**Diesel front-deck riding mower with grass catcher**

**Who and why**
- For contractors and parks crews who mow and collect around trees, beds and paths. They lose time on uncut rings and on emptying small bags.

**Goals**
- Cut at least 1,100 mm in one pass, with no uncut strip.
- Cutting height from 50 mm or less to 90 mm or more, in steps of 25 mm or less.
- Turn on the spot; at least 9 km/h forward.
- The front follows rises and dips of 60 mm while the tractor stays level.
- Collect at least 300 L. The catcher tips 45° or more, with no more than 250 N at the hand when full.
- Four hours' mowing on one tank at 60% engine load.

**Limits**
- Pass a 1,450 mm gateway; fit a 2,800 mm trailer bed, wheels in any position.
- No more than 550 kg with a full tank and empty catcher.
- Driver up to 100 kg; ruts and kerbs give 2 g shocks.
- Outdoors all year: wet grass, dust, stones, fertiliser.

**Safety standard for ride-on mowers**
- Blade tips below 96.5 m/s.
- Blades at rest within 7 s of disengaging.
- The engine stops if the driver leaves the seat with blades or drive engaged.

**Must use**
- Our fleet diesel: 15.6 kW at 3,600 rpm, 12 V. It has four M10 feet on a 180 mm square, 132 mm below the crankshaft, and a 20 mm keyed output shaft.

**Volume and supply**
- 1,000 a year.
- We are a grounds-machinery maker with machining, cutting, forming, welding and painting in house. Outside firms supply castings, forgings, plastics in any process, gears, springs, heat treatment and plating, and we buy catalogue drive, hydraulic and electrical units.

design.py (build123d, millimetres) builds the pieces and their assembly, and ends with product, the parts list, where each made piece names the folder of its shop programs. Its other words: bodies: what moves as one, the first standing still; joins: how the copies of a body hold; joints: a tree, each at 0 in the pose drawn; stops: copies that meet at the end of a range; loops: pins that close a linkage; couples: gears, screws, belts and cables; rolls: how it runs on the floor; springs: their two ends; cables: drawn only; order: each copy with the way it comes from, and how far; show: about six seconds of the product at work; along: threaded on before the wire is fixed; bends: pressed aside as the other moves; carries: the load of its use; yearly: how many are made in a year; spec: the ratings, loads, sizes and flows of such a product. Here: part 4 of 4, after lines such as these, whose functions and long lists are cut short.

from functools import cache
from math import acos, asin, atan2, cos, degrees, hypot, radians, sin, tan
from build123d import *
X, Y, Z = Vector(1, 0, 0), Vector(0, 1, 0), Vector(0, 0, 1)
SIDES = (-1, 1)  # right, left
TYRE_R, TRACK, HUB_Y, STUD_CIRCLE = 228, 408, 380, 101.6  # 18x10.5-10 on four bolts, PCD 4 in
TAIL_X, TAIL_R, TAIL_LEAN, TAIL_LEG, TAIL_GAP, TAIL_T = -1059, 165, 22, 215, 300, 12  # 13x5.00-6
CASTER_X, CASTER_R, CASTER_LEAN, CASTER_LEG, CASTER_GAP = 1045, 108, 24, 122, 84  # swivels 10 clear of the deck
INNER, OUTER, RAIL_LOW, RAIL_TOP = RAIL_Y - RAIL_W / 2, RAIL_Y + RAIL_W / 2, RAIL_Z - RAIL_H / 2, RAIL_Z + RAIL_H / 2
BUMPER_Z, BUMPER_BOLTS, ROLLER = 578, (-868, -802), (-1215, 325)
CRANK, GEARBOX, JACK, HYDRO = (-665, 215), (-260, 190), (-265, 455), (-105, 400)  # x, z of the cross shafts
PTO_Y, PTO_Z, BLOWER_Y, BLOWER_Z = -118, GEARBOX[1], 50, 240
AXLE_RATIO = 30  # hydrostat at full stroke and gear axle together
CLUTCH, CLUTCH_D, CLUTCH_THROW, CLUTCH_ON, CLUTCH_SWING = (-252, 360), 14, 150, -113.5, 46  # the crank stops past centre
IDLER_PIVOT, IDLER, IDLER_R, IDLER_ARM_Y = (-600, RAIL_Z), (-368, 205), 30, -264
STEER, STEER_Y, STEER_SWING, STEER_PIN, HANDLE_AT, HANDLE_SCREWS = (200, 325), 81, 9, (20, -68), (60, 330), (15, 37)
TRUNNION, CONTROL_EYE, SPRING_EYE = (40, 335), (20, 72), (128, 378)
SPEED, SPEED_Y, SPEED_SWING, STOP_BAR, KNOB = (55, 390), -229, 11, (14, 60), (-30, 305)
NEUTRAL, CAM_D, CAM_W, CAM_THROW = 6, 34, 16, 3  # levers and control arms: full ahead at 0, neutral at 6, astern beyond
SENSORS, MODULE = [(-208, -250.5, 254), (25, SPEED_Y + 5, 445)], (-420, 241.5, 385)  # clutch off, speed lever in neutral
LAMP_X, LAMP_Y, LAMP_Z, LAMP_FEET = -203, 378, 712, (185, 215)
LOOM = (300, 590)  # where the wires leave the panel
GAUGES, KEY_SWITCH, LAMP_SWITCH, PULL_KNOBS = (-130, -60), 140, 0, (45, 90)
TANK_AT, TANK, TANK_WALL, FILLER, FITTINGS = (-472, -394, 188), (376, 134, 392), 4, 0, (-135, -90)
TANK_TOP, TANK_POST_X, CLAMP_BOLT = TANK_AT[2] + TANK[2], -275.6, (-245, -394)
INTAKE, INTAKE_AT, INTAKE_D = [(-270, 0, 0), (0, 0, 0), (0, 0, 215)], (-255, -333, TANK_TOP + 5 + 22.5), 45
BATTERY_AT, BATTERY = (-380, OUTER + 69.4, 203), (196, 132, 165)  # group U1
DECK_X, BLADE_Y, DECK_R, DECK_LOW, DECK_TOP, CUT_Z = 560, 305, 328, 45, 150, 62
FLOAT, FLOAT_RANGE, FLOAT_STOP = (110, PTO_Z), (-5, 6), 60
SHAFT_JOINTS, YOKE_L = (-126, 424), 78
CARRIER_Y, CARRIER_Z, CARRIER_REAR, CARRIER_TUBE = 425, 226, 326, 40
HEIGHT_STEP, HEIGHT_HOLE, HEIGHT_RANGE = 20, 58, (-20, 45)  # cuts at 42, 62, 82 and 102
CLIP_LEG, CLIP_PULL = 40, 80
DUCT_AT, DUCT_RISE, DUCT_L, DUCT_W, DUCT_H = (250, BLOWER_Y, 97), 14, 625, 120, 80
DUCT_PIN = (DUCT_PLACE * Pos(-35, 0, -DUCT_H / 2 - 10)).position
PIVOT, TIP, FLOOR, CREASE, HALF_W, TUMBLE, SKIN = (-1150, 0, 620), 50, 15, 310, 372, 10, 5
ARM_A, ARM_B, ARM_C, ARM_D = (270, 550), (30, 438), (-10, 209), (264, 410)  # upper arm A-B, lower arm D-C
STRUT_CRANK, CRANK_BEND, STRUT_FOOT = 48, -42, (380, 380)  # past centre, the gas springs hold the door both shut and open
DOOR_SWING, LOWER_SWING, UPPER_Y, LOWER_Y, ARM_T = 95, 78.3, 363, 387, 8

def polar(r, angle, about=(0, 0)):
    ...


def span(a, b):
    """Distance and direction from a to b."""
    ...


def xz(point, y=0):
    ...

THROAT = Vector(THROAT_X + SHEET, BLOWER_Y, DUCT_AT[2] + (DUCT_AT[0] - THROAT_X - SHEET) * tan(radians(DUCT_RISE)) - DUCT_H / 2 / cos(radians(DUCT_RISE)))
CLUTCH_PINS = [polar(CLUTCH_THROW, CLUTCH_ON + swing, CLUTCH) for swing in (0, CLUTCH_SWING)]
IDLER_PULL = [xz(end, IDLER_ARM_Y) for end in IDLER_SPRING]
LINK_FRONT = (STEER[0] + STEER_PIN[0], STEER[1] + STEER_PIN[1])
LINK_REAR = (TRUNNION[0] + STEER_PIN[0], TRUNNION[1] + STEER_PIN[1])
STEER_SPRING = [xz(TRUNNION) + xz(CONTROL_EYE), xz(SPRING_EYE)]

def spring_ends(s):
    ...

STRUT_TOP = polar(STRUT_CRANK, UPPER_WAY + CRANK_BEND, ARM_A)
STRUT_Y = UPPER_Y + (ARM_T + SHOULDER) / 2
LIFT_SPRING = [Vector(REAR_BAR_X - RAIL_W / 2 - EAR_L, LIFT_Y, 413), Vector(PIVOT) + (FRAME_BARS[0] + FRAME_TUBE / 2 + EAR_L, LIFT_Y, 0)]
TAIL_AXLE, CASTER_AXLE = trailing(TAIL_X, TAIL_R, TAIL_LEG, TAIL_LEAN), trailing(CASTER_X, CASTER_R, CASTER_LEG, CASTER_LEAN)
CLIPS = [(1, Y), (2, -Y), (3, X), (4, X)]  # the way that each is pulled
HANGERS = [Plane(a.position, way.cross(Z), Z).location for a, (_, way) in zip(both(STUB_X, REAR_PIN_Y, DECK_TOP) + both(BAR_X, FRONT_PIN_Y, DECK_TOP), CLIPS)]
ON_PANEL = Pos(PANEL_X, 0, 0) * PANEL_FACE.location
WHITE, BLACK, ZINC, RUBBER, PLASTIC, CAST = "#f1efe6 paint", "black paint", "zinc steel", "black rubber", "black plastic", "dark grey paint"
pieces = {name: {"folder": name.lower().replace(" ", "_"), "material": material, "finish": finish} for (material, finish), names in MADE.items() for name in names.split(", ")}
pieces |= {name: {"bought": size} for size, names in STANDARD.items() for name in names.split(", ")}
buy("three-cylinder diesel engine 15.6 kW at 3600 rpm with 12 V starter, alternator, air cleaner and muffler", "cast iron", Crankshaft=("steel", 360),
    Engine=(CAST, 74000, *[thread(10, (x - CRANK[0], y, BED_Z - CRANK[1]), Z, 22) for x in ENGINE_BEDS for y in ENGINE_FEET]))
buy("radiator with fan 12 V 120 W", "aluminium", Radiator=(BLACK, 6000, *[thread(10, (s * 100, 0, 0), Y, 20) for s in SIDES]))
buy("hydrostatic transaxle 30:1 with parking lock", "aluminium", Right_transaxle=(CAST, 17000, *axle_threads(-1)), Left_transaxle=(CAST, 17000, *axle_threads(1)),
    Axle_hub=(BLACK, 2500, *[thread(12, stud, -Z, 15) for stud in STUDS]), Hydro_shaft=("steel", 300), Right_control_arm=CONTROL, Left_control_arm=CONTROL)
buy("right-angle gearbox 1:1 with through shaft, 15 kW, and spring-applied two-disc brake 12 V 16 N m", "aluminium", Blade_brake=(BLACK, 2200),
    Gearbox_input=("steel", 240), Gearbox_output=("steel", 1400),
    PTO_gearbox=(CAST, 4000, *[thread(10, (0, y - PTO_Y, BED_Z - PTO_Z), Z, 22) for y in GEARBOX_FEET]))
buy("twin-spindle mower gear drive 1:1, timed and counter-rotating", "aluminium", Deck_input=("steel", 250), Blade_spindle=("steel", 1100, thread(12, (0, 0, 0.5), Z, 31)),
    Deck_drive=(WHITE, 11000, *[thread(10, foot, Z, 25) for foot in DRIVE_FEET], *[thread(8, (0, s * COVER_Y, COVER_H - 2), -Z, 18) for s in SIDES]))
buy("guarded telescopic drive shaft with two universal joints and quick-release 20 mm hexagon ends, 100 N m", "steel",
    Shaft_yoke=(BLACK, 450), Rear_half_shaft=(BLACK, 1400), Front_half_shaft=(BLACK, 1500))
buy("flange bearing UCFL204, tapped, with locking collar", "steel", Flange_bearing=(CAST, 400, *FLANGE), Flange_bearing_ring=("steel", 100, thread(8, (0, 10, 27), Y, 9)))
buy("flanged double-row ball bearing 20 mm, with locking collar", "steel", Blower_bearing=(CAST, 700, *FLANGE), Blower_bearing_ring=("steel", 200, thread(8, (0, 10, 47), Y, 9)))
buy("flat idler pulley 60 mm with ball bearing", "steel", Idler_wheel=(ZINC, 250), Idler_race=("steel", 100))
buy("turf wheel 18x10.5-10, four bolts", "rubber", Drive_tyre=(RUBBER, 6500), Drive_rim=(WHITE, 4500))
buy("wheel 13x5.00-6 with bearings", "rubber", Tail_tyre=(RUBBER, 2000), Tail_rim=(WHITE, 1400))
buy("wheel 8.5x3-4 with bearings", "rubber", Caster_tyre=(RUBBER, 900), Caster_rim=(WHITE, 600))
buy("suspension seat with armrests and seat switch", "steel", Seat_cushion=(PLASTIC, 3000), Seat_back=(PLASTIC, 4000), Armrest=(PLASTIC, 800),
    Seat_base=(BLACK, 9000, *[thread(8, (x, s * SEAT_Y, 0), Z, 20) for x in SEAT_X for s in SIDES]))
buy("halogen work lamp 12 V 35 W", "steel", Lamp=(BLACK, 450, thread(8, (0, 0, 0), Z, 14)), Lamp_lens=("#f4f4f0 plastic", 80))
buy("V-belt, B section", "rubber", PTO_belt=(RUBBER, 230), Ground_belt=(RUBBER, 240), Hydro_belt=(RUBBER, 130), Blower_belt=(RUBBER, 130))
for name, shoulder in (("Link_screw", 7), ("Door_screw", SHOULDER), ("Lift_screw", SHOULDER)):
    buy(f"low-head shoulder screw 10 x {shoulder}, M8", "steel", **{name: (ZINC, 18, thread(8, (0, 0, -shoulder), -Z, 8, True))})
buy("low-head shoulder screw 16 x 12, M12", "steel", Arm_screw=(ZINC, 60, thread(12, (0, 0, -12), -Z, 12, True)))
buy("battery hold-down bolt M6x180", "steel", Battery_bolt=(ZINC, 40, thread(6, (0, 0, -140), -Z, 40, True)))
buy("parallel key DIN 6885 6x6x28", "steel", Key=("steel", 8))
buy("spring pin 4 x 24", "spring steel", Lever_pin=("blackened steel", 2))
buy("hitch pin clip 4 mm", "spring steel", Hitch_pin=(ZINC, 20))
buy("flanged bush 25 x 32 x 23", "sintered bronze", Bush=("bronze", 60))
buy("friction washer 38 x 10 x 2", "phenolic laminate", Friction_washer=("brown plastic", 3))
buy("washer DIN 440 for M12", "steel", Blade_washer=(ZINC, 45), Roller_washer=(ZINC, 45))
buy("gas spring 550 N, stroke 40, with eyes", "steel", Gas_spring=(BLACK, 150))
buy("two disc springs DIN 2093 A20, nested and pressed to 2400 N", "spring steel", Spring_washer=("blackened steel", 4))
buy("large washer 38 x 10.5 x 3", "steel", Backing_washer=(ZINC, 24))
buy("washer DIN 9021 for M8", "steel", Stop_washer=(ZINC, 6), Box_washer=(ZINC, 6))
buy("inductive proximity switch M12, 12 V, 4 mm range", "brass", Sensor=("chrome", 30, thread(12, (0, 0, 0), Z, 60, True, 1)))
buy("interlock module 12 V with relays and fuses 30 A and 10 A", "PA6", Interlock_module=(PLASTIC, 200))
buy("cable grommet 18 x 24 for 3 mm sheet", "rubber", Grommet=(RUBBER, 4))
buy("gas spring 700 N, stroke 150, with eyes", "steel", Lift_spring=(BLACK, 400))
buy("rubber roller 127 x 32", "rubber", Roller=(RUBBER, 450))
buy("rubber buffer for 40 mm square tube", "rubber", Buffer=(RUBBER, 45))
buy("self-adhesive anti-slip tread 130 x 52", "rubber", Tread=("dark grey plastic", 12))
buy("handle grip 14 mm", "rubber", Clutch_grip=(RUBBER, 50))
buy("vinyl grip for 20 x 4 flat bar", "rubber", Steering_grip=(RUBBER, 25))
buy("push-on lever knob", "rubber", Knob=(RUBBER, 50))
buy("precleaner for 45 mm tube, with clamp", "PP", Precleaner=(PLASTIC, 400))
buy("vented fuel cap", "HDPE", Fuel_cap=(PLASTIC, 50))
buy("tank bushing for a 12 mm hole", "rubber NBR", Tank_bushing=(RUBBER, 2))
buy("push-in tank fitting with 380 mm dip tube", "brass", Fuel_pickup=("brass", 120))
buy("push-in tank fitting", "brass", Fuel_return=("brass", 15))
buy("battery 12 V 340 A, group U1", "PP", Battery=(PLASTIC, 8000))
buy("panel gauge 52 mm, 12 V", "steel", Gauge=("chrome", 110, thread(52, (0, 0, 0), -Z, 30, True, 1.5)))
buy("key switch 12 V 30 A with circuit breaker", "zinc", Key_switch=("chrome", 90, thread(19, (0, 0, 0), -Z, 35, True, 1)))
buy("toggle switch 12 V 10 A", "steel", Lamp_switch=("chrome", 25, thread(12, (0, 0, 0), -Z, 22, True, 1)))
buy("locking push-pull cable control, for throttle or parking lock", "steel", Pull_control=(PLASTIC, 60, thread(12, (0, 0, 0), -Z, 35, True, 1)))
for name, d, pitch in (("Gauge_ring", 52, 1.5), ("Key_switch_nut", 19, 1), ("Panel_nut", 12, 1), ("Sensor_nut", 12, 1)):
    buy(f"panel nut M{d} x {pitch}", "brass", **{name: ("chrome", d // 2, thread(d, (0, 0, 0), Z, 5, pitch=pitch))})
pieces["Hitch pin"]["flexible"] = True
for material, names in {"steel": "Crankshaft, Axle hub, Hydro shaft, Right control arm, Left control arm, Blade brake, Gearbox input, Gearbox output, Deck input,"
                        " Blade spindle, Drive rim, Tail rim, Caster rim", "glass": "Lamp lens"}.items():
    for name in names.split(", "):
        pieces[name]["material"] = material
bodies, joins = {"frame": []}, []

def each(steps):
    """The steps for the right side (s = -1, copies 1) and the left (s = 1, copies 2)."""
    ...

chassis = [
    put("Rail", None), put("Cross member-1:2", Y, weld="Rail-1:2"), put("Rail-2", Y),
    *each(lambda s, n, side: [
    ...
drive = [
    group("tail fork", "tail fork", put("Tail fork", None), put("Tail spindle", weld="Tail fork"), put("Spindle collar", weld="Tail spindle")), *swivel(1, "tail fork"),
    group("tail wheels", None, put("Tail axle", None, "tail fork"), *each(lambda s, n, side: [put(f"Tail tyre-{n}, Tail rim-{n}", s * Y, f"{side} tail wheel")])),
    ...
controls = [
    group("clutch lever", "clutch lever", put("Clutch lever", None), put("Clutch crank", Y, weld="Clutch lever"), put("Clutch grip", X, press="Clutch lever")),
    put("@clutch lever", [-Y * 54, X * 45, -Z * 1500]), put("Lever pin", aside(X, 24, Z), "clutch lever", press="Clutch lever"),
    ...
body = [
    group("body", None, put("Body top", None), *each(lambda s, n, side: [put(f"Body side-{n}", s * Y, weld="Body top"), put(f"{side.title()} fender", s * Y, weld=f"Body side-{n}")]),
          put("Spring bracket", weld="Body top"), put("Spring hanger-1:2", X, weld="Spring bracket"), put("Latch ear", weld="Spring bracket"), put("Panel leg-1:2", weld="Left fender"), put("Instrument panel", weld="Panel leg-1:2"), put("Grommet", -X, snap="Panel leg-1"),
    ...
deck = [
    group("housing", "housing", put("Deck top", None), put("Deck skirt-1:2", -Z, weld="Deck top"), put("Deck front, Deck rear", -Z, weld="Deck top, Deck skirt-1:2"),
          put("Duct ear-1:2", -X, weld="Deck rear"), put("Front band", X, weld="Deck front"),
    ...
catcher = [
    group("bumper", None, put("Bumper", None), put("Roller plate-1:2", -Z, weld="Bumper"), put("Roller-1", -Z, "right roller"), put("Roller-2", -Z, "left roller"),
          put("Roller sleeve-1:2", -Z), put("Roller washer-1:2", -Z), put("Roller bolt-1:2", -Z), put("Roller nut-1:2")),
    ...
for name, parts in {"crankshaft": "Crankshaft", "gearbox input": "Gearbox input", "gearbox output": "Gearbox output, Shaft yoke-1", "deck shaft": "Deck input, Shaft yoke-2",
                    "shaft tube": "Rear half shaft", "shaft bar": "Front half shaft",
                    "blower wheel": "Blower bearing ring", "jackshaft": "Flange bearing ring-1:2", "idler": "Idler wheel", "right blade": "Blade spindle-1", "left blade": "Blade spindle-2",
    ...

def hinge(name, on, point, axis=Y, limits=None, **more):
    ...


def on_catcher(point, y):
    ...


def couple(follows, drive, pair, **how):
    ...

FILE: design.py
def lead(d, *points, finish=RUBBER):
    points = [Vector(point) for point in points]
    ways = [(b - a).normalized() for a, b in zip(points[:1] + points, points[1:] + points[-1:])]
    return {"d": d, "finish": finish, "through": [["frame", list(point), list(way)] for point, way in zip(points, ways)]}


def terminal(x, depth):
    return (ON_PANEL * Pos(x, 0, -depth)).position


# The module fuses every circuit but the starter cable. It lets the starter turn only in neutral with the clutch off, frees the blade brake
# when the clutch lever leaves off, and drops the fuel solenoid if the driver leaves the seat with either engaged. One line a multi-core lead
PLUS, MINUS = (Vector(BATTERY_AT) + (s * 70, 40, BATTERY[2] + 18) for s in (1, -1))
STARTER, EARTH, FAN, KEY, TOGGLE = (-600, 40, 340), (-600, 150, 330), (-640, 360, 430), terminal(KEY_SWITCH, 35), terminal(LAMP_SWITCH, 22)
FUSES, SOLENOID, BRAKE = Vector(MODULE) + (0, -18, 21), (-595, 60, 420), xz(GEARBOX, PTO_Y + 62) + Z * 52.5
TO_PANEL = [(-270, 330, 520), (-230, *LOOM), (-150, *LOOM)]
TO_ENGINE = [*TO_PANEL[::-1], (-400, 275, 470), (-520, 190, 400)]
ACROSS = [(-400, 195, 430), (-335, 180, 375), (-322, 100, 362), (-322, -40, 362)]
TO_LAMP = [[(-240, 300, 575), (-280, 200, 560), (-280, -200, 560), (-228, -270, 600), (-226, -290, 700), (-227, -345, 725), (-238, -385, 755), (LAMP_X - 22, -LAMP_Y, LAMP_Z + 58)],
           [(-240, 300, 610), (-245, 365, 740), (LAMP_X - 22, LAMP_Y, LAMP_Z + 58)]]
RED = "red rubber"

cables = [
    lead(10, PLUS, (-380, 300, 440), (-480, 215, 445), (-530, 150, 400), STARTER, finish=RED), lead(10, MINUS, (-495, 270, 400), (-540, 190, 370), EARTH),
    lead(5, PLUS, (-390, 270, 430), FUSES, finish=RED), lead(4, MINUS, (-440, 270, 430), FUSES), lead(6, FUSES, (-380, 275, 460), *TO_PANEL, KEY, finish=RED),
    *[lead(4, FUSES, (-480, 190, 440), (-540, 110, 420), end, finish=RED) for end in (STARTER, SOLENOID)], lead(3, KEY, (70, 315, 630), TOGGLE, finish=RED),
    lead(3, FUSES, (-440, 290, 450), (-500, 400, 470), FAN, finish=RED), lead(3, FAN, (-540, 395, 430), MINUS),
    lead(3, FUSES, *ACROSS, (-310, -56, 285), BRAKE, finish=RED), lead(3, BRAKE, (-310, -56, 285), *ACROSS[::-1], FUSES),
    lead(4, FUSES, *ACROSS, (-322, -150, 350), (-308, -160, 280), (-225, -165, 262), Vector(SENSORS[0]) + Y * 60),
    lead(4, FUSES, *ACROSS, (-334, -160, 385), (-340, -168, 520), (-280, -168, 532), (-20, -165, 525), (25, -145, 460), Vector(SENSORS[1]) + Y * 60),
    lead(4, FUSES, (-380, 180, 500), (-320, 120, 568), (-176, 100, 575)),  # seat switch
    *[lead(3, TOGGLE, *TO_PANEL[:0:-1], *route, finish=RED) for route in TO_LAMP], *[lead(3, MINUS, TO_PANEL[0], *route) for route in TO_LAMP],
    *[lead(2, KEY, (x + 40, 320, 620), terminal(x, 30), finish=RED) for x in GAUGES], *[lead(2, MINUS, *TO_PANEL, terminal(x, 30)) for x in GAUGES],
    lead(6, terminal(PULL_KNOBS[0], 35), *TO_ENGINE, (-595, 100, 430)),  # throttle
    *[lead(6, terminal(PULL_KNOBS[1], 35), *TO_PANEL[::-1], (-250, 250, 410), (-195, 200, 450), (-185, 120, 530), (-185, s * 100, 532), (-190, s * 160, 480), (HYDRO[0] - 70, s * 167, HYDRO[1])) for s in SIDES],  # parking locks
    *[lead(10, (TANK_AT[0] + x, TANK_AT[1], TANK_TOP + 18), (-620, -320, 595), (-610, -270, 440), (-620, -200, 420), (x - 520, -112, 430), finish="black rubber NBR") for x in FITTINGS],
    lead(INTAKE_D + 8, Vector(INTAKE_AT) + INTAKE[0], (-560, -300, 590), (-535, -220, 535), (-570, -180, 520)),
    *[lead(28, (-640, y, z), (-640, 200, z), (-640, OUTER, z + 20)) for y, z in ((140, 450), (150, 370))],  # coolant
]


product = {
    "name": "Diesel front-deck riding mower with grass catcher",
    "yearly": 1000,
    "pieces": pieces,
    "bodies": bodies,
    "joins": joins,
    "joints": [
        hinge("crankshaft", "frame", xz(CRANK)), hinge("gearbox input", "frame", xz(GEARBOX)), hinge("gearbox output", "frame", (0, PTO_Y, PTO_Z), X),
        hinge("blower wheel", "frame", (0, BLOWER_Y, BLOWER_Z), X), hinge("jackshaft", "frame", xz(JACK)),
        # The ground carries the deck on its casters and the springs only lighten it; its slots also let it 5 degrees down into a dip
        hinge("deck", "frame", xz(FLOAT), -Y, [0, FLOAT_RANGE[1]], holds_by="load"), hinge("deck shaft", "housing", (DECK_X, PTO_Y, PTO_Z), X),
        # Height of cut: each clip slides until its tip leaves the hanger pin, is taken clear, and goes back into another hole
        *[hinge(f"clip {n}", "housing", HANGERS[n - 1].position, way, [0, CLIP_LEG + 9.9], type="slide", comes_out=True) for n, way in CLIPS],
        hinge("housing", "deck", HANGERS[0].position, Z, list(HEIGHT_RANGE), type="slide", comes_out=True, holds_by=["Hitch pin-1", "Carrier stub-1"],
              after={f"clip {n}": CLIP_PULL for n, _ in CLIPS}),
        hinge("duct", "housing", DUCT_PIN), hinge("shaft tube", "gearbox output", (SHAFT_JOINTS[0], PTO_Y, PTO_Z), X, type="ball"),
        hinge("shaft bar", "shaft tube", (0, PTO_Y, PTO_Z), X, type="slide"),
        hinge("clutch lever", "frame", xz(CLUTCH), -Y, [0, CLUTCH_SWING]), hinge("idler arm", "frame", xz(IDLER_PIVOT), -Y), hinge("idler", "idler arm", xz(IDLER)),
        hinge("speed lever", "frame", xz(SPEED), -Y, [0, SPEED_SWING], holds_by=["Friction washer-2", "Speed lever-1"], after={"right lever": NEUTRAL, "left lever": NEUTRAL}),
        hinge("tail fork", "frame", (TAIL_X, 0, 0), Z),
        # The door is opened by its handle and the catcher tipped by its side handles, with the lift spring's help; no linkage ties the two
        hinge("catcher", "frame", PIVOT, -Y, [0, TIP], after={"right upper arm": DOOR_SWING}),
        hinge("right upper arm", "catcher", on_catcher(ARM_A, 0), Y, [0, DOOR_SWING]), hinge("left upper arm", "catcher", on_catcher(ARM_A, 0)),
        hinge("door", "right upper arm", on_catcher(ARM_B, -UPPER_Y)),
        *each(lambda s, n, side: [
            hinge(f"{side} wheel", "frame", (0, 0, TYRE_R)), hinge(f"{side} hydrostat", "frame", xz(HYDRO)), hinge(f"{side} tail wheel", "tail fork", xz(TAIL_AXLE)),
            hinge(f"{side} caster", "deck", (CASTER_X, s * CARRIER_Y, 0), Z), hinge(f"{side} caster wheel", f"{side} caster", xz(CASTER_AXLE, s * CARRIER_Y)),
            hinge(f"{side} blade", "housing", (DECK_X, s * BLADE_Y, 0), Z), hinge(f"{side} roller", "frame", (ROLLER[0], s * ROLLER[1], 0), Z),
            hinge(f"{side} lever", "frame", xz(STEER), -Y, [0, STEER_SWING]), hinge(f"{side} link", f"{side} lever", xz(LINK_FRONT, s * STEER_Y)),
            hinge(f"{side} control", "frame", xz(TRUNNION), -Y), hinge(f"{side} lower arm", "catcher", on_catcher(ARM_D, s * LOWER_Y))]),
    ],
    "bends": [[f"Hitch pin-{n}", f"Hanger pin-{n}"] for n, _ in CLIPS],
    "loops": [
        {"type": "slot", "between": ["duct", "frame"], "at": list(THROAT), "axis": list(Y), "along": list(xz(polar(1, -DUCT_RISE)))},
        {"type": "ball", "between": ["shaft bar", "deck shaft"], "at": [SHAFT_JOINTS[1], PTO_Y, PTO_Z], "axis": list(X)},
        {"type": "slot", "between": ["idler arm", "clutch lever"], "at": list(xz(CLUTCH_PINS[0], IDLER_ARM_Y)), "axis": list(Y), "along": list(xz(polar(1, span(IDLER_PIVOT, CLUTCH_PINS[0])[1])))},
        {"between": ["left upper arm", "door"], "at": on_catcher(ARM_B, UPPER_Y), "axis": list(Y)},
        *each(lambda s, n, side: [{"between": [f"{side} link", f"{side} control"], "at": list(xz(LINK_REAR, s * STEER_Y)), "axis": list(Y)},
                                  {"between": [f"{side} lower arm", "door"], "at": on_catcher(ARM_C, s * LOWER_Y), "axis": list(Y)}]),
    ],
    "stops": [{"joint": "catcher", "at": TIP, "between": ["Frame side-1", "Pivot post-2"]}, {"joint": "right upper arm", "at": DOOR_SWING, "between": ["Lower arm-1", "Pivot post-7"]},
              {"joint": "speed lever", "at": SPEED_SWING, "between": ["Speed lever-1", "Stop washer-1"]}, {"joint": "housing", "at": HEIGHT_RANGE[1], "between": ["Deck top-1", "Deck arm-1"]}],
    # The ratios are those of mowing at full speed: with the clutch off its belt hangs slack, and the levers take each wheel from there through neutral to astern
    "couples": [
        couple("gearbox input", "crankshaft", "Large pulley-1, Small pulley-2", belt="PTO belt-1"),
        couple("gearbox output", "gearbox input", "Gearbox output, Gearbox input", ratio=-1),
        couple("blower wheel", "gearbox output", "Small pulley-3, Large pulley-2", belt="Blower belt-1"),
        couple("deck shaft", "gearbox output", "Shaft yoke-2, Shaft yoke-1", ratio=1),
        couple("jackshaft", "crankshaft", "Large pulley-3, Small pulley-1", belt="Ground belt-1"),
        *each(lambda s, n, side: [couple(f"{side} blade", "deck shaft", f"Blade spindle-{n}, Deck input", ratio=s),
                                  couple(f"{side} hydrostat", "jackshaft", f"Small pulley-{n + 3}, Large pulley-{n + 3}", belt=f"Hydro belt-{n}"),
                                  couple(f"{side} wheel", f"{side} hydrostat", f"Axle hub-{n}, Hydro shaft-{n}", ratio=1 / AXLE_RATIO)]),
    ],

    "springs": [{"copy": "Idler spring-1", "from": ["idler arm", list(IDLER_PULL[0])], "to": ["frame", list(IDLER_PULL[1])]},
                {"copy": "Lift spring-1", "from": ["frame", list(LIFT_SPRING[0])], "to": ["catcher", list(LIFT_SPRING[1])]}] + each(lambda s, n, side: [
        {"copy": f"Deck spring-{n}", "from": ["frame", list(spring_ends(s)[0])], "to": ["deck", list(spring_ends(s)[1])]},
        {"copy": f"Steering spring-{n}", "from": [f"{side} control", list(STEER_SPRING[0] + s * STEER_Y * Y)], "to": ["frame", list(STEER_SPRING[1] + s * STEER_Y * Y)]},
        {"copy": f"Gas spring-{n}", "from": ["catcher", on_catcher(STRUT_FOOT, s * STRUT_Y)], "to": [f"{side} upper arm", on_catcher(STRUT_TOP, s * STRUT_Y)]}]),
    # Both big wheels drive
    "rolls": {"along": [1, 0, 0], "driven_by": "right wheel", "wheels": each(lambda s, n, side: [
        [f"{side} wheel", f"Drive tyre-{n}"], [f"{side} tail wheel", f"Tail tyre-{n}"], [f"{side} caster wheel", f"Caster tyre-{n}"]])},
    "cables": cables,
    "order": chassis + drive + controls + body + deck + catcher,
    "show": [{"move": {"crankshaft": 2880}, "seconds": 2.5, "steady": True},
             *[{"move": {"right upper arm": door, "catcher": tip}, "seconds": 1} for door, tip in ((DOOR_SWING, 0), (DOOR_SWING, TIP), (DOOR_SWING, 0), (0, 0))]],
    "carries": [{"on": ["Seat cushion-1"], "newtons": 1100}],
    "spec": {"volts": 12, "flows": [{"of": "diesel", "bar": 0.3, "bore": 4, "in": list(Vector(TANK_AT) + (FITTINGS[0], 0, 14)), "out": [TANK_AT[0] + FITTINGS[0], TANK_AT[1], TANK_TOP + 16]}]},
}
